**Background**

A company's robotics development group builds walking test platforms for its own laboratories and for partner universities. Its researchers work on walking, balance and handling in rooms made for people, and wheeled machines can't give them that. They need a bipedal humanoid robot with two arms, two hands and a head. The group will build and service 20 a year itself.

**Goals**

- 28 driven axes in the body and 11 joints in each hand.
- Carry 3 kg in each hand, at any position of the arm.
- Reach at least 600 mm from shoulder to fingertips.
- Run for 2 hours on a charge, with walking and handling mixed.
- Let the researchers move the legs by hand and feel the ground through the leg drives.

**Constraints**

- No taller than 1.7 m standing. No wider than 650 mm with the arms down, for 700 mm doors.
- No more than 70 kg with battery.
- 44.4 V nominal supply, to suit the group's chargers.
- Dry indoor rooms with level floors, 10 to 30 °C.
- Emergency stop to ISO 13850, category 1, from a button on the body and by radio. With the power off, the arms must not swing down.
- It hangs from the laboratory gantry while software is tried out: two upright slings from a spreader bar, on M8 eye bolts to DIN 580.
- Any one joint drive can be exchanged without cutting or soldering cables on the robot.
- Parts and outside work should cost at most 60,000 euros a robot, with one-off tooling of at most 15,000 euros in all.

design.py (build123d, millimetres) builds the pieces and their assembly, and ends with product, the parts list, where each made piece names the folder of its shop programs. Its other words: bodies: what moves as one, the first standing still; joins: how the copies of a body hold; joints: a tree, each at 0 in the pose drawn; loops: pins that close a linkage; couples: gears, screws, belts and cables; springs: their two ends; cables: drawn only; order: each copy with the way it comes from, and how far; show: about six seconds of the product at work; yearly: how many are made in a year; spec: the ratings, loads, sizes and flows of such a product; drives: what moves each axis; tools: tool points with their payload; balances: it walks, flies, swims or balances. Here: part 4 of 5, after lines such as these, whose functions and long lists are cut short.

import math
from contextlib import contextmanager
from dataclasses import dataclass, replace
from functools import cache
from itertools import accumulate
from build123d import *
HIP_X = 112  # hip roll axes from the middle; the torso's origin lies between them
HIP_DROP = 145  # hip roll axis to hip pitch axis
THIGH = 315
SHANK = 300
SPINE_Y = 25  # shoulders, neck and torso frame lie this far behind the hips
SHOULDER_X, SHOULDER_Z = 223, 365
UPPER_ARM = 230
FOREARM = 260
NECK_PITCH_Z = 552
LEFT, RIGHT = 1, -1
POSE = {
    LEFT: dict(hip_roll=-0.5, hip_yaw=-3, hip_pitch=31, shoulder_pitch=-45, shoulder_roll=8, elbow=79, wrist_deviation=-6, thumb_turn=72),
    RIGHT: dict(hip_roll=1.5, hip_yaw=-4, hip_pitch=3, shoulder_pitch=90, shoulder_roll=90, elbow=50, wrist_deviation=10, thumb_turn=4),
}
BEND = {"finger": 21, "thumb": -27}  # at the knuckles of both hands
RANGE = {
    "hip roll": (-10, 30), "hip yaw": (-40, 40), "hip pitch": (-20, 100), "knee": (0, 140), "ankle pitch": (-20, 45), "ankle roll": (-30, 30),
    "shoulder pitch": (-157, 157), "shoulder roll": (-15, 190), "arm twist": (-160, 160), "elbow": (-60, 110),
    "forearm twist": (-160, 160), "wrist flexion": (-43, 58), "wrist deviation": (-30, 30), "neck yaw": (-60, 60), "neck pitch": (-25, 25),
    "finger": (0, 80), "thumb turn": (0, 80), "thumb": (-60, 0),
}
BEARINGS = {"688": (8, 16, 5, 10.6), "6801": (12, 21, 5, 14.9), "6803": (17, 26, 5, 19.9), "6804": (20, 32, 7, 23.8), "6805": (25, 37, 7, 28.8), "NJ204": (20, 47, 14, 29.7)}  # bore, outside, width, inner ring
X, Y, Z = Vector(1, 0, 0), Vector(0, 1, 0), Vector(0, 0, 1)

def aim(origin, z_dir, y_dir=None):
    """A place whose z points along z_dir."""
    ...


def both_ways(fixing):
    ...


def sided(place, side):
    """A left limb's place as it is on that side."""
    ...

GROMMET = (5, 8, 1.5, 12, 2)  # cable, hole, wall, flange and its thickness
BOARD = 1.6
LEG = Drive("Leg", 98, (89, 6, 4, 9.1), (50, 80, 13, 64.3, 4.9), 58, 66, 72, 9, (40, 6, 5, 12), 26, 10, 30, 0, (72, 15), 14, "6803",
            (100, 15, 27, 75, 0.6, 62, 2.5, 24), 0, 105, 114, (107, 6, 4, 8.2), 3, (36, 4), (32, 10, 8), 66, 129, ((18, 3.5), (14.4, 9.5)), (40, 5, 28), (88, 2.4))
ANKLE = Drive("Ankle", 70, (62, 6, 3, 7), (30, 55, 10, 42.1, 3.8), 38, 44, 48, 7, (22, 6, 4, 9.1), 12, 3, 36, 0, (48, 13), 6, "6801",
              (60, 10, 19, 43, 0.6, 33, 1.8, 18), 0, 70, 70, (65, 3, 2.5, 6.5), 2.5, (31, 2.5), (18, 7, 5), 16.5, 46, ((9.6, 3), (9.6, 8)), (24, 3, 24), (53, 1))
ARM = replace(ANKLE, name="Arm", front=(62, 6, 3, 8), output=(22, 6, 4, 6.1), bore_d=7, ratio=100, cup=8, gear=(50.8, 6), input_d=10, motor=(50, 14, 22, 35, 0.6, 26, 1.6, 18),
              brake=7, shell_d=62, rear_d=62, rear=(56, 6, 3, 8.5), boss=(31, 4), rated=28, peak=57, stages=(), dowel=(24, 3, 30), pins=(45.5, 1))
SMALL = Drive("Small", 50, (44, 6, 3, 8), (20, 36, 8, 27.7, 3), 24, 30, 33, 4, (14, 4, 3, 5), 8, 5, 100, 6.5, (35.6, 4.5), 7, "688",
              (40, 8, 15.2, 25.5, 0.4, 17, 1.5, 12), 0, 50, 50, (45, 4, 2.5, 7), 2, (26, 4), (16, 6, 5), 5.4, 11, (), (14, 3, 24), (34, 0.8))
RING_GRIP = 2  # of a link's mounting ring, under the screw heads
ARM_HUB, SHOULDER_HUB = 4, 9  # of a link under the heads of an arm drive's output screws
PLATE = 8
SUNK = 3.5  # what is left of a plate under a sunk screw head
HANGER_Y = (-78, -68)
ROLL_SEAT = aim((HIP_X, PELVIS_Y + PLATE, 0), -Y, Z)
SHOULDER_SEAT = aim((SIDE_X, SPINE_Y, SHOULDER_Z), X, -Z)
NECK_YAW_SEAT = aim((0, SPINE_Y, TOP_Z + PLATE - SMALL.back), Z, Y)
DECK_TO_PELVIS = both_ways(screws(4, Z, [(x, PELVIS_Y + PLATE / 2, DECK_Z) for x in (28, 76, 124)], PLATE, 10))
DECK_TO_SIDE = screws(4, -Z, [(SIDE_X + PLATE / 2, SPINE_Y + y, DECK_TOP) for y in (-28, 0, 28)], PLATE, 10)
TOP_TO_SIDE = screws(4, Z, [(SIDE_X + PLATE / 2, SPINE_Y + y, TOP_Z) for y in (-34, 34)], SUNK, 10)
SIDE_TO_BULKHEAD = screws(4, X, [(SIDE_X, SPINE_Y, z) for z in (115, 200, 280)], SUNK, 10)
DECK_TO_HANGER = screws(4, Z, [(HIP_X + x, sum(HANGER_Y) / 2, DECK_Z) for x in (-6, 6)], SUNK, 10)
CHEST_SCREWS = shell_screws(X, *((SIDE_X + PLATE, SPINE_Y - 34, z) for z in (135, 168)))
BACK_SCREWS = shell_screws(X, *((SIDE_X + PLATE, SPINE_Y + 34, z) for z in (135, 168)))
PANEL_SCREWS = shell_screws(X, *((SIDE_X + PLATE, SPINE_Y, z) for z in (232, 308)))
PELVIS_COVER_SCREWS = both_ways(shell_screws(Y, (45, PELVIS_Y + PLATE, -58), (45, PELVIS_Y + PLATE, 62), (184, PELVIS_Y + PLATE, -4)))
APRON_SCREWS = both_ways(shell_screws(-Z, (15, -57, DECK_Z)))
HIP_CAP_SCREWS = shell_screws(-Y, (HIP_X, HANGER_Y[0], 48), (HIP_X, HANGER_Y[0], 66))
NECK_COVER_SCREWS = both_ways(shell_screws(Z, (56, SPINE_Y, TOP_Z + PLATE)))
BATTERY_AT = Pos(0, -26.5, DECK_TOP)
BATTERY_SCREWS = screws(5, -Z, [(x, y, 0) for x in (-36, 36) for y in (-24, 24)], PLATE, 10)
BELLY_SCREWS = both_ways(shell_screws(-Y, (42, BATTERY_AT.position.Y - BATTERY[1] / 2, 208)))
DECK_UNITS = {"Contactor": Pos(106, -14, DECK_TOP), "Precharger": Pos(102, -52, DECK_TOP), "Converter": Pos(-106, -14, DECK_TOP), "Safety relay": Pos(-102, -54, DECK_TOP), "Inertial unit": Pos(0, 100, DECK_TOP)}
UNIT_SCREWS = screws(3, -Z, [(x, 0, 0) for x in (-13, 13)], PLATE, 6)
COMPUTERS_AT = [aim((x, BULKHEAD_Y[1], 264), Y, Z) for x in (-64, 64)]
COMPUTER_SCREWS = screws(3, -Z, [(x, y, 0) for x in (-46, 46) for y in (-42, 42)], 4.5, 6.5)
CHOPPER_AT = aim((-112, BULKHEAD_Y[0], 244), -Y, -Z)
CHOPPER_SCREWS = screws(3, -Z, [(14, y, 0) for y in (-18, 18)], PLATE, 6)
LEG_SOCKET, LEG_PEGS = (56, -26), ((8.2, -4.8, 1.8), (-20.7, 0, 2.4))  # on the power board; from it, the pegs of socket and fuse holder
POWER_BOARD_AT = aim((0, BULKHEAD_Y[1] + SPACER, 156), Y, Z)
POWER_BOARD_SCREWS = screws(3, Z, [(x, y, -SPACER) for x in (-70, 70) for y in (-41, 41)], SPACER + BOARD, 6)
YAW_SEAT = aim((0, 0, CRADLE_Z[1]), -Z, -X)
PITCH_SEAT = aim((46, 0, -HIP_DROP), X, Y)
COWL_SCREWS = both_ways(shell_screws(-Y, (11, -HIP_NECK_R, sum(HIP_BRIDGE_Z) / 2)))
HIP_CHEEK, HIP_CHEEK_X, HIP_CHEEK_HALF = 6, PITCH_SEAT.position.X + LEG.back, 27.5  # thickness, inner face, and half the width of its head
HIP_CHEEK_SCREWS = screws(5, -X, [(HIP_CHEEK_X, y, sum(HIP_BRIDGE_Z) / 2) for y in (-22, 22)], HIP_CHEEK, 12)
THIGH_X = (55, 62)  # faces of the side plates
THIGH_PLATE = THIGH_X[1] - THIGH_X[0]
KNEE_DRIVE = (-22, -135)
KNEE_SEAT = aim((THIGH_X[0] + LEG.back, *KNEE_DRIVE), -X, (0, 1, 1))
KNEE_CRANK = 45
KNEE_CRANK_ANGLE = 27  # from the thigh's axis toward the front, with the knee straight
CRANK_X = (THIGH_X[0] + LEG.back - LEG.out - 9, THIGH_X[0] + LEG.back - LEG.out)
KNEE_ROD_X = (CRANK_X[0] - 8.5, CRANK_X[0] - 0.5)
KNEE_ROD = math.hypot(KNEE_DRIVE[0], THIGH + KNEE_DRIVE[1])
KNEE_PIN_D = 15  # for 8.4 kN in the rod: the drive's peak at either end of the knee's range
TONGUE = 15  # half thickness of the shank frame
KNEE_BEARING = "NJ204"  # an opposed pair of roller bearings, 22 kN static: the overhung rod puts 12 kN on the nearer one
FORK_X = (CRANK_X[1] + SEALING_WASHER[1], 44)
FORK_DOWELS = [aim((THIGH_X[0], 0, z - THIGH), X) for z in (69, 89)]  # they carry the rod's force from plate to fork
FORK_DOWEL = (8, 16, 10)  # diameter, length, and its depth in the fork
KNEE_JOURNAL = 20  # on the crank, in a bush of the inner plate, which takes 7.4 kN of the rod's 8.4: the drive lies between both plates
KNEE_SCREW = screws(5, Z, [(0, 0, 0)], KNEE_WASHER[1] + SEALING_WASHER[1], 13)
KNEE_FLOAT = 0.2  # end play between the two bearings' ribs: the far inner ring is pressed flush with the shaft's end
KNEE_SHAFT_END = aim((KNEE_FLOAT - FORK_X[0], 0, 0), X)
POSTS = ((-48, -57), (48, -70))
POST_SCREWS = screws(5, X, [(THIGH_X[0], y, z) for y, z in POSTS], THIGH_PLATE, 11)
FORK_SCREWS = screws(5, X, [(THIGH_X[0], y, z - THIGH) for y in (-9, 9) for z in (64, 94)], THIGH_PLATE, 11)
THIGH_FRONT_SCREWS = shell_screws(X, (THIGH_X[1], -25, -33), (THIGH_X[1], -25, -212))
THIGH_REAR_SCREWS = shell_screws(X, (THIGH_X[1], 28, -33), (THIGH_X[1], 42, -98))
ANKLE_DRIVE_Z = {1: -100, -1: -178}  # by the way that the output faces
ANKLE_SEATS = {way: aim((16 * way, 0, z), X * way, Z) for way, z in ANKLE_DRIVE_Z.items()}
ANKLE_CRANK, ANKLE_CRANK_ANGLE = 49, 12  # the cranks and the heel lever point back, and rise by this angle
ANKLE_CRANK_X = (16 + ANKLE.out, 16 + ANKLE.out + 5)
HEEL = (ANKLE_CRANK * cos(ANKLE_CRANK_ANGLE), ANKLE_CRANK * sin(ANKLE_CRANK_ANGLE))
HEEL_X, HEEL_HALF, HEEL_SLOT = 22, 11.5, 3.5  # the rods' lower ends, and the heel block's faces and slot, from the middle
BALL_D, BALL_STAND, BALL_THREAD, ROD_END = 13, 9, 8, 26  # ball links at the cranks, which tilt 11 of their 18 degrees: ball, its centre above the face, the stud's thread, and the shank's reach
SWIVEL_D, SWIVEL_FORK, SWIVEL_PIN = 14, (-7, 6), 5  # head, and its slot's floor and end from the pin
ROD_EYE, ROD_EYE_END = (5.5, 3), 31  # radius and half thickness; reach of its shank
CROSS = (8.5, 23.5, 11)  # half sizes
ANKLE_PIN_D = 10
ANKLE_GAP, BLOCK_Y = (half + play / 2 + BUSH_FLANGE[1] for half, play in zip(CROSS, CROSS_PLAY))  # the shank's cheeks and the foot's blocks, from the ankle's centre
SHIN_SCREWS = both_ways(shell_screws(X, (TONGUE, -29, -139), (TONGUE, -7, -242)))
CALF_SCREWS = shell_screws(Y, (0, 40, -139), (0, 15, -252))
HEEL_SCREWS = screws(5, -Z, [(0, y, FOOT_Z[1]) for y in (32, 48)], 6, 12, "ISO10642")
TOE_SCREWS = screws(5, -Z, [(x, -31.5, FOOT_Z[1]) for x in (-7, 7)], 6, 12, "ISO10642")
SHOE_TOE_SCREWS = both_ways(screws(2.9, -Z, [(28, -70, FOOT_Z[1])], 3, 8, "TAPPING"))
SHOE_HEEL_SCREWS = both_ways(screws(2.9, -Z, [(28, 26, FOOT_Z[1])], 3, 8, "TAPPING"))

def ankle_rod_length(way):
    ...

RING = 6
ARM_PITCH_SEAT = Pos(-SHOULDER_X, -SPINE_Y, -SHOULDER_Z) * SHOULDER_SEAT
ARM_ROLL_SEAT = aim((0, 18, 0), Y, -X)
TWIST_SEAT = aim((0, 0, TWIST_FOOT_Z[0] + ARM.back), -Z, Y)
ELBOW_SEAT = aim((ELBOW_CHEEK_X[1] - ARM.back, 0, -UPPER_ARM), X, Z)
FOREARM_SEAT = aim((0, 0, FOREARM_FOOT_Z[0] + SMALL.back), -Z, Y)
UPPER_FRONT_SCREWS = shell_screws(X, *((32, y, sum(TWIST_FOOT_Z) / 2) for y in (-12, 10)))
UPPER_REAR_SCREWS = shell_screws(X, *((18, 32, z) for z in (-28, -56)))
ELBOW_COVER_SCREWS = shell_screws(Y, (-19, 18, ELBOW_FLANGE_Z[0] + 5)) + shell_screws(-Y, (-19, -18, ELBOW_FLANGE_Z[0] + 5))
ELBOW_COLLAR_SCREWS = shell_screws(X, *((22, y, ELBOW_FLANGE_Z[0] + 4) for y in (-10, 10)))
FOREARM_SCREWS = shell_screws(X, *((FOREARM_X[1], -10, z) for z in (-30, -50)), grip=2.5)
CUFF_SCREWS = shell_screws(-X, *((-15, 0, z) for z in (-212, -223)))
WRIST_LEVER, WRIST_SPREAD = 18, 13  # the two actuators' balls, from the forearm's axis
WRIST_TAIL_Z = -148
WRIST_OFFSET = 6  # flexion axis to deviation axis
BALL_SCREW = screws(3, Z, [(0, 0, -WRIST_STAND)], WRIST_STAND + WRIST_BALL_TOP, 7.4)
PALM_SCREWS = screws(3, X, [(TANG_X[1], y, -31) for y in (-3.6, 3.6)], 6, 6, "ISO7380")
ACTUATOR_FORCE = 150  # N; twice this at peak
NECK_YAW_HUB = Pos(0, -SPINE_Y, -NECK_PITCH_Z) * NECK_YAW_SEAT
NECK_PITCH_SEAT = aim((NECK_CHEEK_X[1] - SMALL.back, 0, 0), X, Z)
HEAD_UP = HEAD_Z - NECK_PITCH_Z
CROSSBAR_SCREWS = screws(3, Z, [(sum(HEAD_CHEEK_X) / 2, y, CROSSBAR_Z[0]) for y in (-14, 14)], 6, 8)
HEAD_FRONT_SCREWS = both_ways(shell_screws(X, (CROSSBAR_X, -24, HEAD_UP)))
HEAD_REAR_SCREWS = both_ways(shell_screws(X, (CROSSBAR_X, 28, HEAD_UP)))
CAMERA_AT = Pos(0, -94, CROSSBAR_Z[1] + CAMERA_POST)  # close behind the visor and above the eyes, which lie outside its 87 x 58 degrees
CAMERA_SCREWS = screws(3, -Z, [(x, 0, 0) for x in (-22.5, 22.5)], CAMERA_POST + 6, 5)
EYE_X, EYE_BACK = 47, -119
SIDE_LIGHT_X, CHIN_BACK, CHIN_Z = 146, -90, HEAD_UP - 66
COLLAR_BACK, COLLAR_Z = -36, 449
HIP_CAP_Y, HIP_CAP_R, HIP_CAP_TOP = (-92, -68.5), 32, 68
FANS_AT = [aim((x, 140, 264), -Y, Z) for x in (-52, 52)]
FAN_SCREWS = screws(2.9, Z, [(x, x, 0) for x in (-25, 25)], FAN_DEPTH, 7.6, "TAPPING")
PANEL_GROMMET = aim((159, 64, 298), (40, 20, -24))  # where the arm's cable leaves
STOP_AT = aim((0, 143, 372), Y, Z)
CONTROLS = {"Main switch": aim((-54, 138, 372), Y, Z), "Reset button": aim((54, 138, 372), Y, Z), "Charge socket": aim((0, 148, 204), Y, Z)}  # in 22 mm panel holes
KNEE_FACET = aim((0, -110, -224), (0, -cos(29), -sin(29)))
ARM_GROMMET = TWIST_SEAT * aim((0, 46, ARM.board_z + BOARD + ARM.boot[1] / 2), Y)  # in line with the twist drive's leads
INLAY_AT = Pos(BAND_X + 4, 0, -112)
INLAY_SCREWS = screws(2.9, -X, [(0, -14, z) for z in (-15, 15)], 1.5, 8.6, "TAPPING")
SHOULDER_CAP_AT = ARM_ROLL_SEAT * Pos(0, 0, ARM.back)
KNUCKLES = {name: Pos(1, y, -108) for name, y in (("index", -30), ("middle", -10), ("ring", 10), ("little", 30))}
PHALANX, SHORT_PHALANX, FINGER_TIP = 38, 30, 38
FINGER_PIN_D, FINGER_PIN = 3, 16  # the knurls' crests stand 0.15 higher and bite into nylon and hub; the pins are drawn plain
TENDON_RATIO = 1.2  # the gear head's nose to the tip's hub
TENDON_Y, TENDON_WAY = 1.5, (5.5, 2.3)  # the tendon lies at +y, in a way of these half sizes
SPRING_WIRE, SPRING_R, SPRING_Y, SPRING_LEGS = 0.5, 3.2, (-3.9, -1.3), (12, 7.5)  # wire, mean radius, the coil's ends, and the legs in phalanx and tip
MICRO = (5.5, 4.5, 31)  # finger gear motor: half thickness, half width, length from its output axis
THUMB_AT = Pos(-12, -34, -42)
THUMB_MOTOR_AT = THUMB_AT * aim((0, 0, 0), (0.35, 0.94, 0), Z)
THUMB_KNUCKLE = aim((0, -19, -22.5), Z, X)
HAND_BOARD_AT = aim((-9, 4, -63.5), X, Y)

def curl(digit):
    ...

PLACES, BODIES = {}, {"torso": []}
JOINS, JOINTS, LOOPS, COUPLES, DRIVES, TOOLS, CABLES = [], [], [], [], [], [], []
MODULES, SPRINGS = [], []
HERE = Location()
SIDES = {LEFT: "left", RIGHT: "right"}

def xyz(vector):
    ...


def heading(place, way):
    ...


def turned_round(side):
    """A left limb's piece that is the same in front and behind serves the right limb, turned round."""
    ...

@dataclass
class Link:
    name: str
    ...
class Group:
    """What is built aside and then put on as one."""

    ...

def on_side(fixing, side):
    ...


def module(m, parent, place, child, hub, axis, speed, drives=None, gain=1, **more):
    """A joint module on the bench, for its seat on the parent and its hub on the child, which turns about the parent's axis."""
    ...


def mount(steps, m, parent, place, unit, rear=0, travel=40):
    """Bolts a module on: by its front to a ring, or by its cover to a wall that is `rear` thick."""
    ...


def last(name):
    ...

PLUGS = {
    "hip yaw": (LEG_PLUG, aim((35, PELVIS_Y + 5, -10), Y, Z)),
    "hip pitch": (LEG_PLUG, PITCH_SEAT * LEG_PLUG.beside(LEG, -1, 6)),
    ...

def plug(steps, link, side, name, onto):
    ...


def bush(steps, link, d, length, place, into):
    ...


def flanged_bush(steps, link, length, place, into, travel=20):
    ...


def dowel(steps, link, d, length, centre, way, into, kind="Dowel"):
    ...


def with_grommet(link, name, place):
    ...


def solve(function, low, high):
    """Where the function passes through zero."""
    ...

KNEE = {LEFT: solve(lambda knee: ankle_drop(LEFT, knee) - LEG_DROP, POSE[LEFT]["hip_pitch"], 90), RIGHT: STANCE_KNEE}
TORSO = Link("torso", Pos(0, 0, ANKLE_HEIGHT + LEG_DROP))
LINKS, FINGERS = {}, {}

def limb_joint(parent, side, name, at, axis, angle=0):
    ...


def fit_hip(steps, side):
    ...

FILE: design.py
def fit_hanger(steps, side):
    hanger, across = Group(f"{SIDES[side]} hanger"), Pos((side - 1) * HIP_X, 0, 0)
    body = hanger.fit(TORSO, "Hanger", across)
    outer, inner = hanger.bearing("6804", aim((side * HIP_X, HANGER_Y[1], 0), -Y), TORSO, LINKS[side, "hip roll"], -Z)
    JOINS.extend([[outer, body, "press"], [inner, f"Hip yoke-{len(PLACES['Hanger'])}", "press"]])
    steps.take(hanger, TORSO.frame, -Y, 40)
    steps.screw(TORSO, on_side(DECK_TO_HANGER, side))


def lower_leg(side, shank):
    """Shank with the two ankle drives, cross and foot; the same on both sides."""
    leg, crossing = Group(f"{SIDES[side]} lower leg"), Group(f"{SIDES[side]} ankle cross")
    up = Vector(heading(shank.frame.inverse(), Z))
    pitch = math.degrees(math.atan2(up.Y, up.Z))
    cross = limb_joint(shank, side, "ankle pitch", (0, 0, -SHANK), -X, pitch)
    foot = limb_joint(cross, side, "ankle roll", (0, 0, 0), -Y * side, -side * math.degrees(math.asin(up.X)))
    ends = {way: [Vector(way * x, *HEEL) for x in (ANKLE_CRANK_X[1] + BALL_STAND, HEEL_X)] for way in (1, -1)}
    frame = leg.fit(shank, "Shank frame")
    cranks = {}
    for way, joint, other in ((1, cross, foot), (-1, foot, cross)):
        top, bottom = ends[way]
        span = lambda turn: math.dist((shank.frame * Pos(0, 0, ANKLE_DRIVE_Z[way]) * Rot(-turn, 0, 0) * Pos(top)).position, foot.point(bottom))
        angle = solve(lambda turn: span(turn) - ankle_rod_length(way), pitch - 20, pitch + 20)
        crank = cranks[way] = shank.hinge(f"{SIDES[side]} {'upper' if way > 0 else 'lower'} ankle crank", (0, 0, ANKLE_DRIVE_Z[way]), -X, angle)
        place = Rot(ANKLE_CRANK_ANGLE, 0, 0) * Rot(0, 90 - 90 * way, 0)
        hub = place * aim((16, 0, 0), X, Z)
        gain = 2 if joint is cross else 2 * HEEL_X / HEEL[0]  # both drives work each axis, and pitch and roll share their torque; each is listed with one
        mount(leg, ANKLE, shank, ANKLE_SEATS[way], module(ANKLE, shank, ANKLE_SEATS[way], crank, hub, -X, 260, joint, gain=gain, **{"with": other.name}), travel=60)
        leg.fit(crank, "Ankle crank", place, X, 20)
        leg.screw(crank, ANKLE.output_screws(5).at(hub))
        flanged_bush(leg, shank, 7, aim((way * ANKLE_GAP, 0, -SHANK), -X * way), frame, 8)
        leg.then(shank.frame, -Z, 30)
    block = crossing.fit(cross, "Ankle cross")
    for way in (1, -1):
        dowel(crossing, cross, ANKLE_PIN_D, 24, (0, way * (CROSS[1] - 1), 0), Y * way, block)
    leg.take(crossing, shank.frame, -Z, 40)
    dowel(leg, cross, ANKLE_PIN_D, 2 * TONGUE, (0, 0, 0), X, block)
    heel, toe, swivels = Group(f"{SIDES[side]} heel block"), Group(f"{SIDES[side]} toe block"), {}
    blocks = {1: heel.fit(foot, "Heel block"), -1: toe.fit(foot, "Toe block")}
    for way, crank in cranks.items():
        top, bottom = ends[way]
        rising = (foot.frame.inverse() * crank.frame * Pos(top)).position - bottom
        swivel = foot.hinge(crank.name.replace("crank", "swivel"), bottom, X, math.degrees(math.atan2(-rising.Y, rising.Z)))
        flanged_bush(heel, foot, 9, aim((way * HEEL_HALF, *HEEL), X * way), blocks[1])
        swivels[way] = swivel, heel.fit(swivel, "Heel swivel", aim((0, 0, 0), X * way, Y), Z, 30)
        heel.fit(swivel, "E-clip", aim((way * (HEEL_SLOT - 0.05 - HEEL_X), 0, 0), -X * way, Z), Y, 30)
    for eye, way in ((heel, 1), (toe, -1)):
        flanged_bush(eye, foot, 12, aim((0, way * BLOCK_Y, 0), -Y * way), blocks[way])
        leg.take(eye, foot.frame, Y * way, 30)
    plate = leg.fit(foot, "Foot plate", way=-Z)
    leg.screw(foot, HEEL_SCREWS)
    leg.screw(foot, TOE_SCREWS)

    for way, crank in cranks.items():
        (top, bottom), (swivel, fork) = ends[way], swivels[way]
        along = Vector(foot.point(bottom)) - Vector(crank.point(top))
        rod = swivel.carry(crank.name.replace("crank", "rod"), "hinge", (0, 0, 0), Y, swivel.frame.inverse() * aim(crank.point(top), along, heading(swivel.frame, Y)))
        linkage, end, lower = Group(rod.name), Group(f"{rod.name} eye"), Pos(0, 0, along.length) * Rot(180, 0, 0)
        linkage.fit(rod, "Long ankle rod" if way > 0 else "Short ankle rod")
        linkage.step([rod.put("Ball socket"), crank.put("Ball stud", aim(top, X * way))], rod.frame, -Z, 30)
        bush(end, rod, SWIVEL_PIN, 6, lower * aim((0, -ROD_EYE[1], 0), Y), end.fit(rod, "Ankle rod eye", lower))
        linkage.take(end, rod.frame, Z, 30)
        leg.take(linkage, swivel.frame, X * way, 30)
        dowel(leg, swivel, SWIVEL_PIN, 12, (0, 0, 0), Y, fork)
        LOOPS.append({"between": [rod.name, crank.name], "type": "ball", "at": crank.point(top), "axis": heading(crank.frame, X)})

    plug(leg, shank, LEFT, "lower ankle", frame)
    leg.fit(shank, "Shin shell", way=-Y, travel=65)
    leg.screw(shank, SHIN_SCREWS, 50)
    leg.fit(shank, "Calf shell", way=Y, travel=65)
    leg.screw(shank, CALF_SCREWS, 50)
    leg.fit(foot, "Shoe toe", way=-Y, travel=120)
    leg.screw(foot, SHOE_TOE_SCREWS)
    leg.fit(foot, "Shoe heel", way=Y, travel=80)
    leg.screw(foot, SHOE_HEEL_SCREWS)
    sole = Group(f"{SIDES[side]} sole")
    rubber = sole.fit(foot, "Sole", glue=plate)
    sole.fit(foot, "Sole rim", glue=rubber)
    leg.take(sole, foot.frame, -Z, 50)
    return leg, frame


def fit_leg(steps, side):
    label, out, round_about = SIDES[side], X * side, turned_round(side)
    bracket = LINKS[side, "hip yaw"]
    thigh = limb_joint(bracket, side, "hip pitch", (0, 0, -HIP_DROP), -X, POSE[side]["hip_pitch"])
    shank = limb_joint(thigh, side, "knee", (0, 0, -THIGH), X, KNEE[side])
    crank_angle = KNEE_CRANK_ANGLE + KNEE[side]
    crank = thigh.hinge(f"{label} knee crank", (0, *KNEE_DRIVE), X, crank_angle)
    rod_x = side * sum(KNEE_ROD_X) / 2
    rod = crank.hinge(f"{label} knee rod", (rod_x, 0, KNEE_CRANK), X, math.degrees(math.asin(-KNEE_DRIVE[0] / KNEE_ROD)) - crank_angle)
    LOOPS.append({"between": [rod.name, shank.name], "at": rod.point((0, 0, -KNEE_ROD)), "axis": heading(rod.frame, X)})

    pitch, knee = sided(PITCH_SEAT, side), sided(KNEE_SEAT, side)
    pitch_hub, knee_hub = Pos(0, 0, HIP_DROP) * pitch, round_about * aim((KNEE_SEAT.position.X, 0, 0), -X, Z)
    steps.fit(bracket, "Hip bracket", round_about, -Z, 30)
    steps.screw(bracket, LEG.output_screws(12).at(sided(YAW_SEAT, side)), 60)
    drive = module(LEG, bracket, pitch, thigh, pitch_hub, -X, 240)
    plug(drive, bracket, side, "hip pitch", last("Leg motor housing"))
    stub = drive.fit(bracket, "Hip cheek", round_about, -X, 20)
    drive.screw(bracket, LEG.rear_screws(HIP_CHEEK).at(pitch))
    steps.take(drive, bracket.frame, -out, 30)
    steps.screw(bracket, LEG.front_screws(RING_GRIP).at(pitch))
    steps.screw(bracket, on_side(HIP_CHEEK_SCREWS, side))
    steps.fit(bracket, "Hip cowl", way=-Y)
    steps.screw(bracket, COWL_SCREWS)

    frame, inner_side = Group(f"{label} thigh"), Group(f"{label} inner thigh plate")
    across = lambda way: Pos((way - 1) * sum(THIGH_X) / 2, 0, 0)
    outer_plate = frame.fit(thigh, "Outer thigh plate", across(side))
    mount(frame, LEG, thigh, knee, module(LEG, thigh, knee, crank, knee_hub, X, 480, shank), THIGH_PLATE)
    plug(frame, thigh, side, "knee", last("Leg motor housing"))
    plug(frame, thigh, side, "upper ankle", outer_plate)
    pin_at = aim((side * CRANK_X[0], 0, KNEE_CRANK), -out)
    pins = ((crank, pin_at), (shank, Rot(KNEE_CRANK_ANGLE, 0, 0) * pin_at))
    driver, driven = Group(f"{label} knee crank and pin"), Group(f"{label} knee lever and pin")
    driver.fit(crank, "Knee pin", pin_at, -Z, 30, press=driver.fit(crank, "Knee crank", round_about))
    frame.take(driver, crank.frame, -out, 20)
    frame.screw(crank, LEG.output_screws(SUNK).at(knee_hub))
    for y, z in POSTS:
        frame.fit(thigh, "Thigh post", aim((0, y, z), out), -Z, 20)
    knuckle = Group(f"{label} knee fork")
    fork = knuckle.fit(thigh, "Knee fork", Pos(0, 0, -THIGH) * round_about)
    pin_d, pin_length, deep = FORK_DOWEL
    for place in (sided(place, way) for place in FORK_DOWELS for way in SIDES):
        knuckle.fit(thigh, f"Dowel {pin_d}x{pin_length}", place * Pos(0, 0, -deep), Z, 20, press=fork)
    frame.take(knuckle, thigh.frame, -out, 10)
    frame.screw(thigh, on_side(POST_SCREWS, side))
    frame.screw(thigh, on_side(FORK_SCREWS, side))
    far_seat, near_seat = (aim((way * (-FORK_X[0] - BEARINGS[KNEE_BEARING][2]), 0, -THIGH), X * way) for way in (side, -side))
    far_rings = frame.bearing(KNEE_BEARING, far_seat, thigh, shank, Z, 40, KNEE_FLOAT)
    frame.fit(thigh, f"Bearing {KNEE_BEARING} outer ring", near_seat, Z, 40, press=fork)

    leg, tongue = lower_leg(side, shank)
    frame.take(leg, thigh.frame, -Z, 60)
    shaft = driven.fit(shank, f"{label.capitalize()} knee lever")
    driven.fit(shank, "Knee pin", pins[1][1], -Z, 30, press=shaft)
    driven.fit(shank, "Sealing washer", aim((side * FORK_X[0], 0, 0), -out), -Z, 80)
    # The roller bearings are separable. The nearer one's inner ring is pressed on with a sleeve, the lever lying on the anvil, and then slides into its rollers.
    # The shaft's end is pressed into the far one's, which a tube backs from outside.
    driven.fit(shank, f"Bearing {KNEE_BEARING} inner ring", shank.frame.inverse() * thigh.frame * near_seat, -Z, 80, press=shaft)
    frame.take(driven, shank.frame, -out, 80)
    JOINS.extend([race, other, "press"] for race, other in zip(far_rings, (fork, shaft)))
    JOINS.append([dowel(frame, shank, 8, 40, (0, 0, 0), -Y, tongue, "Spring pin"), shaft, "press"])  # the shaft is turned by its lever until the holes meet
    shaft_end = sided(KNEE_SHAFT_END, side)
    frame.fit(shank, "Sealing washer", shaft_end, Z, 20)
    frame.fit(shank, "Knee washer", shaft_end, Z, 20)
    frame.screw(shank, KNEE_SCREW.at(shaft_end))
    link = Group(rod.name)
    bar = link.fit(rod, "Knee rod")
    for z in (0, -KNEE_ROD):
        bush(link, rod, KNEE_PIN_D, 8, aim((-4, 0, z), X), bar)
    frame.take(link, rod.frame, -out, 20)
    for body, place in pins:
        frame.fit(body, "Circlip", place, Z, 10)
    steps.take(frame, thigh.frame, out, 130)
    steps.screw(thigh, LEG.output_screws(THIGH_PLATE).at(pitch_hub))

    plate = inner_side.fit(thigh, "Inner thigh plate", across(-side))
    outer, inner = inner_side.bearing("6805", aim((-side * THIGH_X[0], 0, 0), -out), thigh, bracket, Z)
    JOINS.extend([[outer, plate, "press"], [inner, stub, "press"]])
    bush(inner_side, thigh, KNEE_JOURNAL, 8, aim((-side * THIGH_X[0], *KNEE_DRIVE), -out), plate)
    steps.take(inner_side, thigh.frame, -out, 20)
    steps.screw(thigh, on_side(POST_SCREWS, -side))
    steps.screw(thigh, on_side(FORK_SCREWS, -side))


def cover_thigh(steps, side):
    thigh = LINKS[side, "hip pitch"]
    front = steps.fit(thigh, "Thigh front", way=-Y, travel=130)
    steps.screw(thigh, both_ways(THIGH_FRONT_SCREWS), 25)
    steps.fit(thigh, "Knee guard", KNEE_FACET, travel=30, glue=front)
    steps.fit(thigh, "Thigh back", way=Y, travel=110)
    steps.screw(thigh, both_ways(THIGH_REAR_SCREWS), 25)


def finger_pin(steps, link, centre, way, into, kind="Knurled pin"):
    return steps.fit(link, kind, aim(centre, way) * Pos(0, 0, -FINGER_PIN / 2), Z, 25, press=into)


def finger(parent, name, knuckle, piece, length, digit):
    """A gear motor turns the first phalanx; a tendon that wraps the motor's nose curls the tip, and a torsion spring stretches it."""
    steps, sprung = Group(name), Group(f"{name} tip")
    base = Link(parent.name, parent.frame * knuckle)
    first = base.hinge(name, (0, 0, 0), Y, BEND[digit], RANGE[digit])
    tip = first.hinge(f"{name} tip", (0, 0, -length), Y, curl(digit))
    case, hub = steps.step([base.put("Finger motor"), first.put("Finger motor output")], base.frame, Z, 20)
    bone = steps.fit(first, piece, way=-Z, travel=20)
    JOINS.append([finger_pin(steps, first, (0, 0, 0), Y, bone), hub, "press"])
    end = sprung.fit(tip, "Finger tip")
    spring = sprung.fit(first, f"{digit.capitalize()} spring", Pos(0, 0, -length), -Y, 10)
    steps.take(sprung, first.frame, -Z, 25)
    SPRINGS.append({"copy": spring, "from": [first.name, first.point((TENDON_WAY[0], SPRING_Y[1], SPRING_LEGS[0] - length))], "to": [tip.name, tip.point((SPRING_R, SPRING_Y[0], -SPRING_LEGS[1]))]})
    finger_pin(steps, first, (0, 0, -length), Y, bone, "End-knurled pin")
    steps.fit(tip, "Touch pad", way=-X, travel=10, glue=end)
    COUPLES.append({"follows": tip.name, "drive": name, "ratio": TENDON_RATIO, "cable": True})
    DRIVES.append({"joint": name, "by": [case, hub], "rated": 0.4, "peak": 0.8, "speed": 120})
    FINGERS[name] = base, first, tip, length
    return steps, case


def fit_hand(steps, side, yoke):
    label, pose, hand = SIDES[side], POSE[side], Group(f"{SIDES[side]} hand")
    mirror_of = lambda place: sided(place, side) * turned_round(side)
    palm = hand.fit(yoke, f"{label.capitalize()} palm")
    hand.fit(yoke, "Hand board", sided(HAND_BOARD_AT, side), Z, 30, glue=palm)
    for name, knuckle in KNUCKLES.items():
        size = ("Short phalanx", SHORT_PHALANX) if name == "little" else ("Phalanx", PHALANX)
        digit, case = finger(yoke, f"{label} {name} finger", mirror_of(knuckle), *size, "finger")
        hand.take(digit, yoke.frame, -Z, 40)
        JOINS.append([case, palm, "glue"])
    base = limb_joint(yoke, side, "thumb turn", sided(THUMB_AT, side).position, -Z * side, pose["thumb_turn"])
    motor, thumb = sided(THUMB_MOTOR_AT, side), Group(f"{label} thumb base")
    case, hub = thumb.step([yoke.put("Finger motor", motor), base.put("Finger motor output", aim((0, 0, 0), Y, Z))], yoke.frame, Z, 20)
    fork = thumb.fit(base, "Thumb base", way=-Y, travel=20)
    JOINS.append([finger_pin(thumb, base, (0, 0, 0), Z, fork), hub, "press"])
    digit, thumb_case = finger(base, f"{label} thumb", THUMB_KNUCKLE, "Short phalanx", SHORT_PHALANX, "thumb")
    thumb.take(digit, base.frame, -Z, 40)
    hand.take(thumb, yoke.frame * motor, -Z, 40)
    JOINS.extend([[case, palm, "glue"], [thumb_case, fork, "glue"]])
    DRIVES.append({"joint": base.name, "by": [case, hub], "rated": 0.4, "peak": 0.8, "speed": 120})
    hand.fit(yoke, f"{label.capitalize()} hand back", way=X * side, travel=20)
    steps.take(hand, yoke.frame, -Z, 40)
    steps.screw(yoke, on_side(PALM_SCREWS, side), 12)
    TOOLS.append({"on": palm, "at": yoke.point((-side * 20, 0, -80)), "payload_kg": 3})


def forearm_group(side, forearm):
    label, out, round_about = SIDES[side], X * side, turned_round(side)
    steps, twist = Group(f"{label} forearm"), sided(FOREARM_SEAT, side)
    wrist = limb_joint(forearm, side, "forearm twist", (0, 0, 0), Z * side)
    cross = limb_joint(wrist, side, "wrist flexion", (0, 0, -FOREARM), Y * side)
    knuckle = limb_joint(cross, side, "wrist deviation", (0, 0, -WRIST_OFFSET), -X, POSE[side]["wrist_deviation"])
    yoke = LINKS[side, "hand"] = Link(knuckle.name, knuckle.frame * Pos(0, 0, WRIST_OFFSET))
    steps.fit(forearm, "Forearm link", round_about)
    mount(steps, SMALL, forearm, twist, module(SMALL, forearm, twist, wrist, twist, Z * side, 225), 7)
    plug(steps, forearm, side, "forearm twist", last("Small motor housing"))
    frame = steps.fit(wrist, "Wrist frame", round_about, -Z, 20)
    steps.screw(wrist, SMALL.output_screws(5).at(twist))
    plug(steps, wrist, side, "hand", frame)
    steps.fit(cross, "Wrist cross", way=-Z, travel=20)
    dowel(steps, wrist, 4, 18, (0, 0, -FOREARM), Y, frame)
    fork = steps.fit(yoke, "Wrist yoke", round_about, -Z, 30)
    dowel(steps, yoke, 4, 28, (0, 0, -WRIST_OFFSET), -out, fork)
    for way, joint, other in ((1, cross, knuckle), (-1, knuckle, cross)):
        tail, nose = Vector(side * WRIST_LEVER, way * WRIST_SPREAD, WRIST_TAIL_Z), Vector(side * WRIST_LEVER, way * WRIST_SPREAD, 0)
        along = (wrist.frame.inverse() * yoke.frame * Pos(nose)).position - tail
        case = wrist.carry(f"{label} {'rear' if way > 0 else 'front'} wrist actuator", "ball", tail, along.normalized(), aim(tail, along, X))
        rod = case.carry(f"{case.name} rod", "slide", (0, 0, 0), Z, aim((0, 0, along.length), -Z, Y), range=[round(FOREARM + WRIST_TAIL_Z + end - along.length, 1) for end in (-22, 22)])
        parts = [case.put("Wrist actuator"), rod.put("Wrist actuator rod"), wrist.put("Wrist ball", aim(tail, Y * way)), yoke.put("Wrist ball", aim(nose, Y * way))]
        steps.step(parts, wrist.frame, Y * way, 30)
        steps.screw(wrist, BALL_SCREW.at(aim(tail, Y * way)))
        steps.screw(yoke, BALL_SCREW.at(aim(nose, Y * way)))
        LOOPS.append({"between": [rod.name, yoke.name], "type": "ball", "at": yoke.point(nose), "axis": heading(yoke.frame, Y)})
        torque = 2 * ACTUATOR_FORCE * (WRIST_LEVER if joint is cross else WRIST_SPREAD) / 1000  # both actuators work each axis; each is listed with one
        DRIVES.append({"joint": joint.name, "by": parts[:2], "rated": torque, "peak": 2 * torque, "speed": 225, "with": other.name})
    steps.fit(wrist, "Cuff", round_about, -Z, 120)
    steps.screw(wrist, CUFF_SCREWS.at(round_about), 45)
    fit_hand(steps, side, yoke)
    return steps


def fit_arm(steps, side):
    label, out, round_about, pose = SIDES[side], X * side, turned_round(side), POSE[side]
    shoulder = LINKS[side, "shoulder pitch"]
    upper = limb_joint(shoulder, side, "shoulder roll", (0, 0, 0), -Y * side, pose["shoulder_roll"])
    twist = limb_joint(upper, side, "arm twist", (0, 0, 0), Z * side)
    forearm = limb_joint(twist, side, "elbow", (0, 0, -UPPER_ARM), -X, pose["elbow"])
    roll, turn, elbow = (sided(place, side) for place in (ARM_ROLL_SEAT, TWIST_SEAT, ELBOW_SEAT))
    elbow_hub = Pos(0, 0, UPPER_ARM) * elbow

    steps.fit(shoulder, "Shoulder bracket", Rot(0, 90 - 90 * side, 0), X, 30)
    steps.screw(shoulder, ARM.output_screws(SHOULDER_HUB).at(sided(ARM_PITCH_SEAT, side)), 50)
    mount(steps, ARM, shoulder, roll, module(ARM, shoulder, roll, upper, roll, -Y * side, 180))
    cap = steps.fit(shoulder, "Shoulder cap", sided(SHOULDER_CAP_AT, side), -Z, 50, glue=last("Arm motor housing"))
    steps.fit(shoulder, "Shoulder ring", sided(SHOULDER_CAP_AT, side), -Z, 10, glue=cap)

    arm = Group(f"{label} arm")
    arm.fit(upper, "Upper arm link")
    mount(arm, ARM, upper, turn, module(ARM, upper, turn, twist, turn, Z * side, 180), 7)
    plug(arm, upper, side, "elbow", last("Upper arm link"))
    arm.fit(twist, "Elbow bracket", round_about, -Z, 20)
    arm.screw(twist, ARM.output_screws(ARM_HUB).at(turn), 45)
    mount(arm, ARM, twist, elbow, module(ARM, twist, elbow, forearm, elbow_hub, -X, 225), RING, 80)
    arm.take(forearm_group(side, forearm), forearm.frame, out, 90)
    arm.screw(forearm, ARM.output_screws(ARM_HUB).at(elbow_hub))
    halves = [arm.fit(forearm, name, round_about, Y * way, 60) for name, way in (("Forearm half", -1), ("Forearm other half", 1))]
    arm.screw(forearm, FOREARM_SCREWS.at(HERE, Pos(0, 20, 0)).at(round_about))
    arm.fit(forearm, "Elbow inlay", round_about, X, 10, glue=halves[0])
    for name, fixing, way in (("Elbow cover", ELBOW_COVER_SCREWS, -X), ("Elbow collar", ELBOW_COLLAR_SCREWS, X)):
        arm.fit(twist, name, round_about, way, 60)
        arm.screw(twist, fixing.at(round_about), 30)
    steps.take(arm, upper.frame, Y, 90)
    steps.screw(upper, ARM.output_screws(ARM_HUB).at(roll))
    front = Group(f"{label} upper arm front")
    front.fit(upper, f"{label.capitalize()} upper arm front")
    inlay = Pos(sided(INLAY_AT, side).position) * Rot(0, 90 - 90 * side, 0)
    front.fit(upper, "Arm inlay", inlay, X, 10)
    front.screw(upper, INLAY_SCREWS.at(inlay))
    steps.take(front, upper.frame, -Y, 110)
    steps.screw(upper, on_side(UPPER_FRONT_SCREWS, side), 35)
    steps.take(with_grommet(upper, f"{label.capitalize()} upper arm back", sided(ARM_GROMMET, side)), upper.frame, Y, 110)
    steps.screw(upper, on_side(UPPER_REAR_SCREWS, side), 35)


def light(steps, link, name, place, way, strip, into):
    """A diffuser with the LED strip on its back."""
    lamp = Group(f"{name.lower()} {len(PLACES.get(name, [])) + 1}")
    diffuser = lamp.fit(link, name, place)
    lamp.fit(link, "LED strip", place * strip, Z, 10, glue=diffuser)
    steps.take(lamp, link.frame * place, way, 20)
    JOINS.append([diffuser, into, "glue"])


def torso_frame():
    frame, top = Group("torso frame"), Group("top plate")
    frame.fit(TORSO, "Deck")
    frame.fit(TORSO, "Bulkhead")
    for side, label in SIDES.items():
        shoulder = limb_joint(TORSO, side, "shoulder pitch", (side * SHOULDER_X, SPINE_Y, SHOULDER_Z), -X, POSE[side]["shoulder_pitch"])
        wall, place = Group(f"{label} side plate"), sided(SHOULDER_SEAT, side)
        wall.fit(TORSO, "Side plate", about_spine(side))
        mount(wall, ARM, TORSO, place, module(ARM, TORSO, place, shoulder, sided(ARM_PITCH_SEAT, side), -X, 180))
        frame.take(wall, TORSO.frame, X * side, 100)
        frame.screw(TORSO, on_side(DECK_TO_SIDE, side))
        frame.screw(TORSO, on_side(SIDE_TO_BULKHEAD, side))
    neck = LINKS["neck"] = TORSO.hinge("neck yaw", (0, SPINE_Y, NECK_PITCH_Z), Z, 0, RANGE["neck yaw"])
    top.fit(TORSO, "Top plate")
    mount(top, SMALL, TORSO, NECK_YAW_SEAT, module(SMALL, TORSO, NECK_YAW_SEAT, neck, NECK_YAW_HUB, Z, 120), PLATE)
    plug(top, TORSO, LEFT, "neck pitch", last("Small motor housing"))
    for side in SIDES:
        plug(top, TORSO, side, "shoulder roll", last("Top plate"))
    frame.take(top, TORSO.frame, Z, 30)
    frame.screw(TORSO, both_ways(TOP_TO_SIDE))
    for name, place in DECK_UNITS.items():
        frame.fit(TORSO, name, place, travel=30)
        frame.screw(TORSO, UNIT_SCREWS.at(place))
    return frame


def about_spine(side):
    return Pos(0, SPINE_Y, 0) * turned_round(side) * Pos(0, -SPINE_Y, 0)


def fit_electrics(steps):
    board = Group("power board")
    plate = board.fit(TORSO, "Power board", POWER_BOARD_AT)
    for place in POWER_BOARD_SCREWS.at(POWER_BOARD_AT).places:
        board.fit(TORSO, "Spacer", place, -Z, 10, solder=plate)
    steps.take(board, TORSO.frame, (Y + Z / 4).normalized(), 100)
    steps.screw(TORSO, POWER_BOARD_SCREWS.at(POWER_BOARD_AT))
    for place in COMPUTERS_AT:
        steps.fit(TORSO, "Computer", place, travel=100)
        steps.screw(TORSO, COMPUTER_SCREWS.at(place))
    steps.fit(TORSO, "Brake chopper", CHOPPER_AT, travel=100)
    steps.screw(TORSO, CHOPPER_SCREWS.at(CHOPPER_AT))
    steps.fit(TORSO, "Battery", BATTERY_AT, -Y, 120)
    steps.screw(TORSO, BATTERY_SCREWS.at(BATTERY_AT))

def cover_torso(steps):
    steps.fit(TORSO, "Pelvis cover", way=Y, travel=100)
    steps.screw(TORSO, PELVIS_COVER_SCREWS, 100)
    steps.fit(TORSO, "Apron", way=-Y)
    steps.screw(TORSO, APRON_SCREWS)
    steps.fit(TORSO, "Chest shell", way=-Y, travel=160)
    steps.screw(TORSO, both_ways(CHEST_SCREWS), 25)
    steps.fit(TORSO, "Belly panel", way=-Y, travel=110)
    steps.screw(TORSO, BELLY_SCREWS)
    back = Group("back cover")
    back.fit(TORSO, "Back cover")
    for place in FANS_AT:
        back.fit(TORSO, "Fan", place, travel=30)
        back.screw(TORSO, FAN_SCREWS.at(place))
    for name, place in {"Stop button": STOP_AT, **CONTROLS}.items():
        back.fit(TORSO, name, place, travel=70)
        back.fit(TORSO, "Panel nut", place, -Z, 50)
    steps.take(back, TORSO.frame, Y, 140)
    steps.screw(TORSO, both_ways(BACK_SCREWS), 25)
    for side in SIDES:
        across = Pos((side - 1) * HIP_X, 0, 0)
        steps.take(with_grommet(TORSO, f"{SIDES[side].capitalize()} side panel", sided(PANEL_GROMMET, side)), TORSO.frame, X * side, 50)
        steps.screw(TORSO, on_side(PANEL_SCREWS, side), 30)
        cap = steps.fit(TORSO, "Hip cap", across, -Y, 40)
        steps.screw(TORSO, HIP_CAP_SCREWS.at(across), 25)
        steps.fit(TORSO, "Hip lens", across, -Y, 10, glue=cap)
        steps.fit(TORSO, "Hip disc", aim((side * HIP_X, HIP_CAP_Y[0] + 2, 0), -Y), Z, 10, glue=cap)


def fit_head(steps):
    neck = LINKS["neck"]
    head = LINKS["head"] = neck.hinge("neck pitch", (0, 0, 0), X, 0, RANGE["neck pitch"])
    collar = steps.fit(TORSO, "Neck cover", travel=110)
    steps.screw(TORSO, NECK_COVER_SCREWS, 60)
    light(steps, TORSO, "Collar light", HERE, -Y, aim((0, COLLAR_BACK, COLLAR_Z), Y, X), collar)
    steps.fit(neck, "Neck bracket")
    steps.screw(neck, SMALL.output_screws(5).at(NECK_YAW_HUB), 50)
    mount(steps, SMALL, neck, NECK_PITCH_SEAT, module(SMALL, neck, NECK_PITCH_SEAT, head, NECK_PITCH_SEAT, X, 120), 5, 80)
    steps.fit(head, "Head cheek", way=X, travel=20)
    steps.screw(head, SMALL.output_screws(6).at(NECK_PITCH_SEAT))
    bar = Group("head crossbar")
    bar.fit(head, "Head crossbar")
    for place in CAMERA_SCREWS.at(CAMERA_AT).places:
        bar.fit(head, "Camera post", place, -Z, 20)
    camera = bar.fit(head, "Depth camera", CAMERA_AT, travel=20)
    bar.screw(head, CAMERA_SCREWS.at(CAMERA_AT))
    bar.fit(head, "Camera hood", way=-Y, travel=20, glue=camera)
    steps.take(bar, head.frame, Z, 20)
    steps.screw(head, CROSSBAR_SCREWS)
    front = steps.fit(head, "Head front", way=-Y, travel=100)
    steps.screw(head, HEAD_FRONT_SCREWS, 25)
    steps.fit(head, "Head back", way=Y, travel=70)
    steps.screw(head, HEAD_REAR_SCREWS, 25)
    rim = steps.fit(head, "Visor rim", way=-Y, travel=30, glue=front)
    visor = steps.fit(head, "Visor", way=-Y, travel=30, glue=rim)
    light(steps, head, "Chin light", HERE, -Y, aim((0, CHIN_BACK, CHIN_Z), Y, X), rim)
    for side in SIDES:
        about_face = Pos(0, 0, HEAD_UP) * Rot(0, 90 - 90 * side, 0) * Pos(0, 0, -HEAD_UP)
        light(steps, head, "Eye", about_face, -Y, aim((EYE_X, EYE_BACK, HEAD_UP), Y, Z), visor)
        light(steps, head, "Side light", about_face, X, aim((SIDE_LIGHT_X + 3, 1, HEAD_UP), -X, Y), front)


def assemble():
    steps = Group("robot")
    steps.fit(TORSO, "Pelvis plate")
    for side in SIDES:
        fit_hip(steps, side)
    steps.take(torso_frame(), TORSO.frame, Z, 40)
    steps.screw(TORSO, DECK_TO_PELVIS)
    for side in SIDES:
        fit_hanger(steps, side)
    fit_electrics(steps)
    cover_torso(steps)
    fit_head(steps)
    for fit in (fit_leg, cover_thigh, fit_arm):
        for side in SIDES:
            fit(steps, side)
    return steps.steps


ORDER = assemble()


def copies(name, piece):
    return [place * piece for place in PLACES[name]]


PAIRED_PLUGS = {"leg": LEG_SOCKET, "arm": (62, 0), "shoulder": (62, 20), "computer": (36, 38), "fan": (12, 38)}
POWER_PLUGS = {  # on the power board, across and up from its middle
    "battery plus": (9, -34), "battery minus": (-9, -34), "brake chopper": (-24, -10), "inertial unit": (0, -14), "converter": (-18, 20), "neck": (20, 20), "safety relay": (-57, 36),
    **{f"{label} {name}": (side * across, up) for side, label in SIDES.items() for name, (across, up) in PAIRED_PLUGS.items()},
}
PLUG_HEIGHT = 14
PLUG_PINS = (1.25, -1.25)  # of a fan's plug, above its middle
LEG_LEAD, ARM_LEAD, WRIST_LEAD = 7, 4.2, 2.8  # in one sheath with the CAN pair: 2 x 4, 2 x 0.75 and 2 x 0.25 mm2
LEG_CORES, ARM_CORES, WRIST_CORES = (3.3, 1.6), (1.7, 1.4), (1.1, 1.2)  # the same without a sheath: each supply core, and the twisted CAN pair
FINGER_LEAD = 1.4  # a finger motor's two leads and its encoder's four
PAD_LOOP = 7  # the touch pads' leads loop so far toward the hand's back, and are drawn out along their grooves as the fingers open
NOD_LOOP = 30  # the leads to chin and eyes bow so far aside, and straighten as the head nods
READ_CORE = 0.6  # each of an output encoder's leads: clock, plus, minus and data


def cable(d, *corners, finish="black rubber", widest=7):
    """A cable along corners (link, point), each rounded as widely as its legs allow, up to `widest` diameters."""
    points = [Vector(link.point(at)) for link, at in corners]
    legs = [b - a for a, b in zip(points, points[1:])]
    turns = [0, *(math.tan(math.radians(a.get_angle(b)) / 2) for a, b in zip(legs, legs[1:])), 0]
    room = [0.98 * leg.length / (a + b + 1e-6) for leg, a, b in zip(legs, turns, turns[1:])]
    through = []
    for k, (link, _) in enumerate(corners):
        reach = turns[k] * min(widest * d, *room[max(k - 1, 0) : k + 1])
        for leg, sign in [(legs[k - 1], -1)] * (k > 0) + [(legs[k % len(legs)], 1)] * (k < len(legs)):
            if sign < 0 or not k or reach > 0.01:
                through.append([link.name, xyz(points[k] + leg.normalized() * sign * reach), xyz(leg.normalized())])
    CABLES.append({"d": d, "finish": finish, "through": through})


def pair(d, *corners):
    """A red and a black lead side by side."""
    points = [Vector(link.point(at)) for link, at in corners]
    ways = [(b - a).normalized() for a, b in zip(points, points[1:])]
    across, offsets = ways[0].cross(ways[1]), []
    for before, after in zip(ways[:1] + ways, ways + ways[-1:]):
        middle = (before + after).normalized()
        across = (across - middle * across.dot(middle)).normalized()
        offsets.append(across * 0.52 * d)
    for sign, finish in ((1, "red rubber"), (-1, "black rubber")):
        cable(d, *((link, Vector(at) + Vector(heading(link.frame.inverse(), offset * sign))) for (link, at), offset in zip(corners, offsets)), finish=finish)


def cores(sizes, *corners, radius=4):
    """Plus, minus and the CAN pair, loose and finely stranded, in FEP: where a joint twists them, they wind round each other. radius: of their bends, in supply cores."""
    points, (supply, signal) = [Vector(link.point(at)) for link, at in corners], sizes
    ways = [(b - a).normalized() for a, b in zip(points, points[1:])]
    start, rise = Plane((0, 0, 0), z_dir=ways[0]), math.sqrt(signal * (signal + 2 * supply)) / 2
    sink = rise * signal**3 / (signal**3 + 2 * supply**3)
    for d, finish, across, up in ((supply, "red rubber", 0.51 * supply, -sink), (supply, "black rubber", -0.51 * supply, -sink), (signal, "yellow rubber", 0, rise - sink)):
        offset, laid = start.x_dir * across + start.y_dir * up, []
        for (link, at), before, after in zip(corners, ways[:1] + ways, ways + ways[-1:]):
            mitre = offset - before * (offset.dot(before + after) / before.dot(before + after))
            offset = mitre - after * mitre.dot(after)
            laid.append((link, Vector(at) + Vector(heading(link.frame.inverse(), mitre))))
        cable(d, *laid, finish=finish, widest=radius * supply / d)


def along(link, *points, side=LEFT):
    return [(link, Vector(side * x, y, z)) for x, y, z in points]


def lead(link, m, place, way, length, side=LEFT, socket=0):
    """Out of a module's potting: its face, and a corner further on. The way is given for the left limb, in the link's frame.

    A lead that leaves along the block comes from the pads at that end; any other from place -1, 0 or 1.
    """
    (width, long, depth), local = m.boot, Vector(heading(place.inverse(), way))
    half = abs(local.X) * width / 2 + abs(local.Y) * depth / 2 + abs(local.Z) * long / 2
    middle = (place * Pos(socket * (width - depth) / 2, m.boot_r, m.board_z + BOARD + long / 2)).position
    return along(link, *(middle + way * (half + more) for more in (0, length)), side=side)


def plug_end(link, name, end, length, side=LEFT):
    """Out of one end of an in-line plug: its face, and a corner further on."""
    kind, place = PLUGS[name]
    return along(link, *((place * Pos(0, end * (kind.body[1] / 2 + more), kind.axis)).position for more in (0, length)), side=side)


def board_lead(name, length):
    x, z = POWER_PLUGS[name]
    face = POWER_BOARD_AT.position + Vector(x, BOARD + PLUG_HEIGHT, z)
    return along(TORSO, face, face + Y * length)


def plug_leads(d, name, length, *corners, apart=Z):
    """A red and a black lead, each from its own pin of a two-pole plug on the power board."""
    *run, (last, end) = *board_lead(name, length), *corners
    for pin, finish in zip(PLUG_PINS, ("red rubber", "black rubber")):
        cable(d, *((link, at + Z * pin) for link, at in run), (last, end + apart * pin), finish=finish)


HIP_LOOP = {LEFT: 68, RIGHT: 94}


def wire_leg(side):
    cradle, bracket, thigh, shank = (LINKS[side, name] for name in ("hip roll", "hip yaw", "hip pitch", "knee"))
    on = lambda link, *points: along(link, *points, side=side)
    boot = lambda link, place, way, length, socket=0: lead(link, LEG, place, way, length, side, socket)
    end = lambda link, name, way, length=0: plug_end(link, name, way, length, side)
    cable(LEG_LEAD, *board_lead(f"{SIDES[side]} leg", 46), *on(TORSO, (60, 97, 62)), *boot(TORSO, ROLL_SEAT, -X, 37)[::-1])
    cable(LEG_LEAD, *boot(TORSO, ROLL_SEAT, -Y, 24, 1), *on(TORSO, (72, 114, 50), (32, 128, 20), (32, 128, -56)), *end(TORSO, "hip yaw", -1, 25)[::-1], widest=3.2)
    cores(LEG_CORES, *end(TORSO, "hip yaw", 1, 22), *on(TORSO, (33, 56, 33)), *boot(cradle, YAW_SEAT, Y, 18)[::-1])
    cores(LEG_CORES, *boot(cradle, YAW_SEAT, -Y, 26), *on(cradle, (-34, -44, 78), (0, 0, 78)), *on(bracket, (0, 0, -60), (-46, 0, -60), (-46, 44, -84), (48, 48, -92)), *end(bracket, "hip pitch", 1, 16)[::-1])
    cores(LEG_CORES, end(bracket, "hip pitch", -1)[0], boot(bracket, PITCH_SEAT, X, 0, -1)[0])
    # The service loop behind the hip straightens as the thigh rises.
    cable(LEG_LEAD, *boot(bracket, PITCH_SEAT, X, 42, 1), *on(thigh, (38, HIP_LOOP[side], -40), (-22, HIP_LOOP[side], -40), (-46, 42, -54)), *end(thigh, "knee", 1, 33)[::-1], widest=3.2)
    cores(LEG_CORES, end(thigh, "knee", -1)[0], boot(thigh, KNEE_SEAT, -X, 0, -1)[0])
    cable(ARM_LEAD, *boot(thigh, KNEE_SEAT, -X, 18, 1), *on(thigh, (17, -14, -74), (20, -62, -80), (24, -90, -140), (46, -66, -204)), *end(thigh, "upper ankle", -1, 16)[::-1])
    cable(ARM_LEAD, *end(thigh, "upper ankle", 1, 18), *along(thigh, (-8, 26, -222), (-28, 38, -305)), *lead(shank, ANKLE, ANKLE_SEATS[1], Y, 22)[::-1])
    cores(ARM_CORES, *lead(shank, ANKLE, ANKLE_SEATS[1], -Y, 12), *along(shank, (-32, -42, -98)), *plug_end(shank, "lower ankle", -1, 14)[::-1])
    cores(ARM_CORES, *plug_end(shank, "lower ankle", 1, 16), *lead(shank, ANKLE, ANKLE_SEATS[-1], Z, 14, socket=1)[::-1])


SHOULDER_LOOP = {LEFT: (20, [(160, 150, 310), (184, 196, 400)], 52), RIGHT: (36, [(204, 62, 218)], 98)}  # out of the side panel, corners, and into the arm


def wire_arm(side):
    shoulder, upper, twist, forearm, wrist, hand = (LINKS[side, name] for name in ("shoulder pitch", "shoulder roll", "arm twist", "elbow", "forearm twist", "hand"))
    on = lambda link, *points: along(link, *points, side=side)
    boot = lambda link, place, way, length, m=ARM, socket=0: lead(link, m, place, way, length, side, socket)
    end = lambda link, name, way, length=0: plug_end(link, name, way, length, side)
    cable(ARM_LEAD, *board_lead(f"{SIDES[side]} shoulder", 40), *boot(TORSO, SHOULDER_SEAT, Y, 56)[::-1])
    cores(ARM_CORES, *boot(TORSO, SHOULDER_SEAT, -Y, 28), *end(TORSO, "shoulder roll", -1, 14)[::-1])
    cores(ARM_CORES, *end(TORSO, "shoulder roll", 1, 15), *on(TORSO, (24, SPINE_Y, SHOULDER_Z)), *on(shoulder, (-44.5, 0, 0), (-44.5, -36, 0)), boot(shoulder, ARM_ROLL_SEAT, -X, 0)[0], radius=6)
    leaving, loop, entering = SHOULDER_LOOP[side]
    through_panel = [(PANEL_GROMMET * Pos(0, 0, z)).position for z in (-46, -4, 3, leaving)]
    cable(GROMMET[0], *board_lead(f"{SIDES[side]} arm", 34), *on(TORSO, (98, 88, 200), (98, 88, 324), *through_panel, *loop), *on(upper, (ARM_GROMMET * Pos(0, 0, entering)).position, (ARM_GROMMET * Pos(0, 0, 3)).position), boot(upper, TWIST_SEAT, Y, 0)[0], widest=12)
    cores(ARM_CORES, *boot(upper, TWIST_SEAT, -X, 20), *on(upper, (-35.5, 22, -80)), *end(upper, "elbow", -1, 23)[::-1])
    cores(ARM_CORES, *end(upper, "elbow", 1, 14), *on(upper, (24, -4, -50), (0, 0, -50)), *on(twist, (0, 0, -186)), boot(twist, ELBOW_SEAT, X, 0)[0], radius=6)
    wrap = -UPPER_ARM - 37 * math.tan(math.radians(POSE[side]["elbow"]) / 2)
    cores(ARM_CORES, *boot(twist, ELBOW_SEAT, Y, 8), *on(twist, (-24, 37, -206), (-22, 37, wrap)), *on(forearm, (-22, 37, -44), (-28, 22, -124)), *end(forearm, "forearm twist", 1, 14)[::-1], radius=10)  # with a service loop in the forearm
    cores(ARM_CORES, end(forearm, "forearm twist", -1)[0], boot(forearm, FOREARM_SEAT, -Z, 0, SMALL, 1)[0])
    cores(WRIST_CORES, *boot(forearm, FOREARM_SEAT, X, 16, SMALL), *on(forearm, (20, 28, -48), (0, 0, -48)), *on(wrist, (0, 0, -141)), *end(wrist, "hand", -1, 6)[::-1], radius=9)
    cable(WRIST_LEAD, *end(wrist, "hand", 1, 6), *on(wrist, (3, 0, -204), (3, 0, -222), (1, 18, -250)), *on(hand, (2, 12.5, -16), (2, 12.5, -54), (-5.4, 12.5, -62)), widest=3.4)
    for way in (1, -1):
        cable(WRIST_LEAD, *end(wrist, "hand", 1, 9), *on(wrist, (-4, way * WRIST_SPREAD, -203), (8, way * WRIST_SPREAD, -206)), widest=3.2)

    def pad_lead(name):
        base, first, tip, length = FINGERS[f"{SIDES[side]} {name}"]
        return [*along(tip, (-5.4, 0, -18.2), (-5.3, 0, -2)), *along(first, (-5.1, 0, 7 - length), (-5.1, 0, -8)), *along(base, (-6, 0, 1.5))], base

    for name in (*(f"{name} finger" for name in KNUCKLES), "thumb"):
        base, first, tip, length = FINGERS[f"{SIDES[side]} {name}"]
        nose, hub, bend = MICRO[0] + 0.3, MICRO[0] / TENDON_RATIO + 0.3, BEND[name.split()[-1]]
        slant = math.degrees(math.asin((nose + hub) / length))
        leave, wrap = nose * math.tan(math.radians(slant + bend) / 2), 90 + slant - curl(name.split()[-1])
        tendon = along(base, (nose, TENDON_Y, 8), (nose, TENDON_Y, -leave)) + along(tip, (-hub * math.tan(math.radians(wrap) / 2), TENDON_Y, -hub), (hub, TENDON_Y, -hub))
        cable(0.6, *tendon, finish="white plastic", widest=8)
    for name, knuckle in KNUCKLES.items():
        y, (corners, base) = knuckle.position.Y, pad_lead(f"{name} finger")
        cable(FINGER_LEAD, *on(hand, (-5.4, 0.6 * y + 4, -64), (1, 0.9 * y, -68), (1, 0.9 * y, knuckle.position.Z + MICRO[2])))
        cable(0.5, *corners, *along(base, (-6, 0, MICRO[2] + 4)), *on(hand, (PAD_LOOP, 0.7 * y - 6, -74), (PAD_LOOP, 0.6 * y + 6, -71), (-7.4, 0.6 * y + 4, -70)))
    thumb, (corners, base) = LINKS[side, "thumb turn"], pad_lead("thumb")
    cable(FINGER_LEAD, *on(hand, (-5.4, -12, -58), (0, -12, -56), (0, -12, -46.5)))
    cable(FINGER_LEAD, *on(hand, (-5.4, -18, -60), (-4, -26, -56)), *along(thumb, (0, -2, -12.5), (0, -13.5, -12.5)))
    cable(0.5, *corners, *along(base, (-6, 0, 9.2)), *along(thumb, (0, -2, -13.3)), *on(hand, (-4, -26, -57.5), (PAD_LOOP, -25, -58), (PAD_LOOP, -19, -62), (-7.4, -19, -62)))
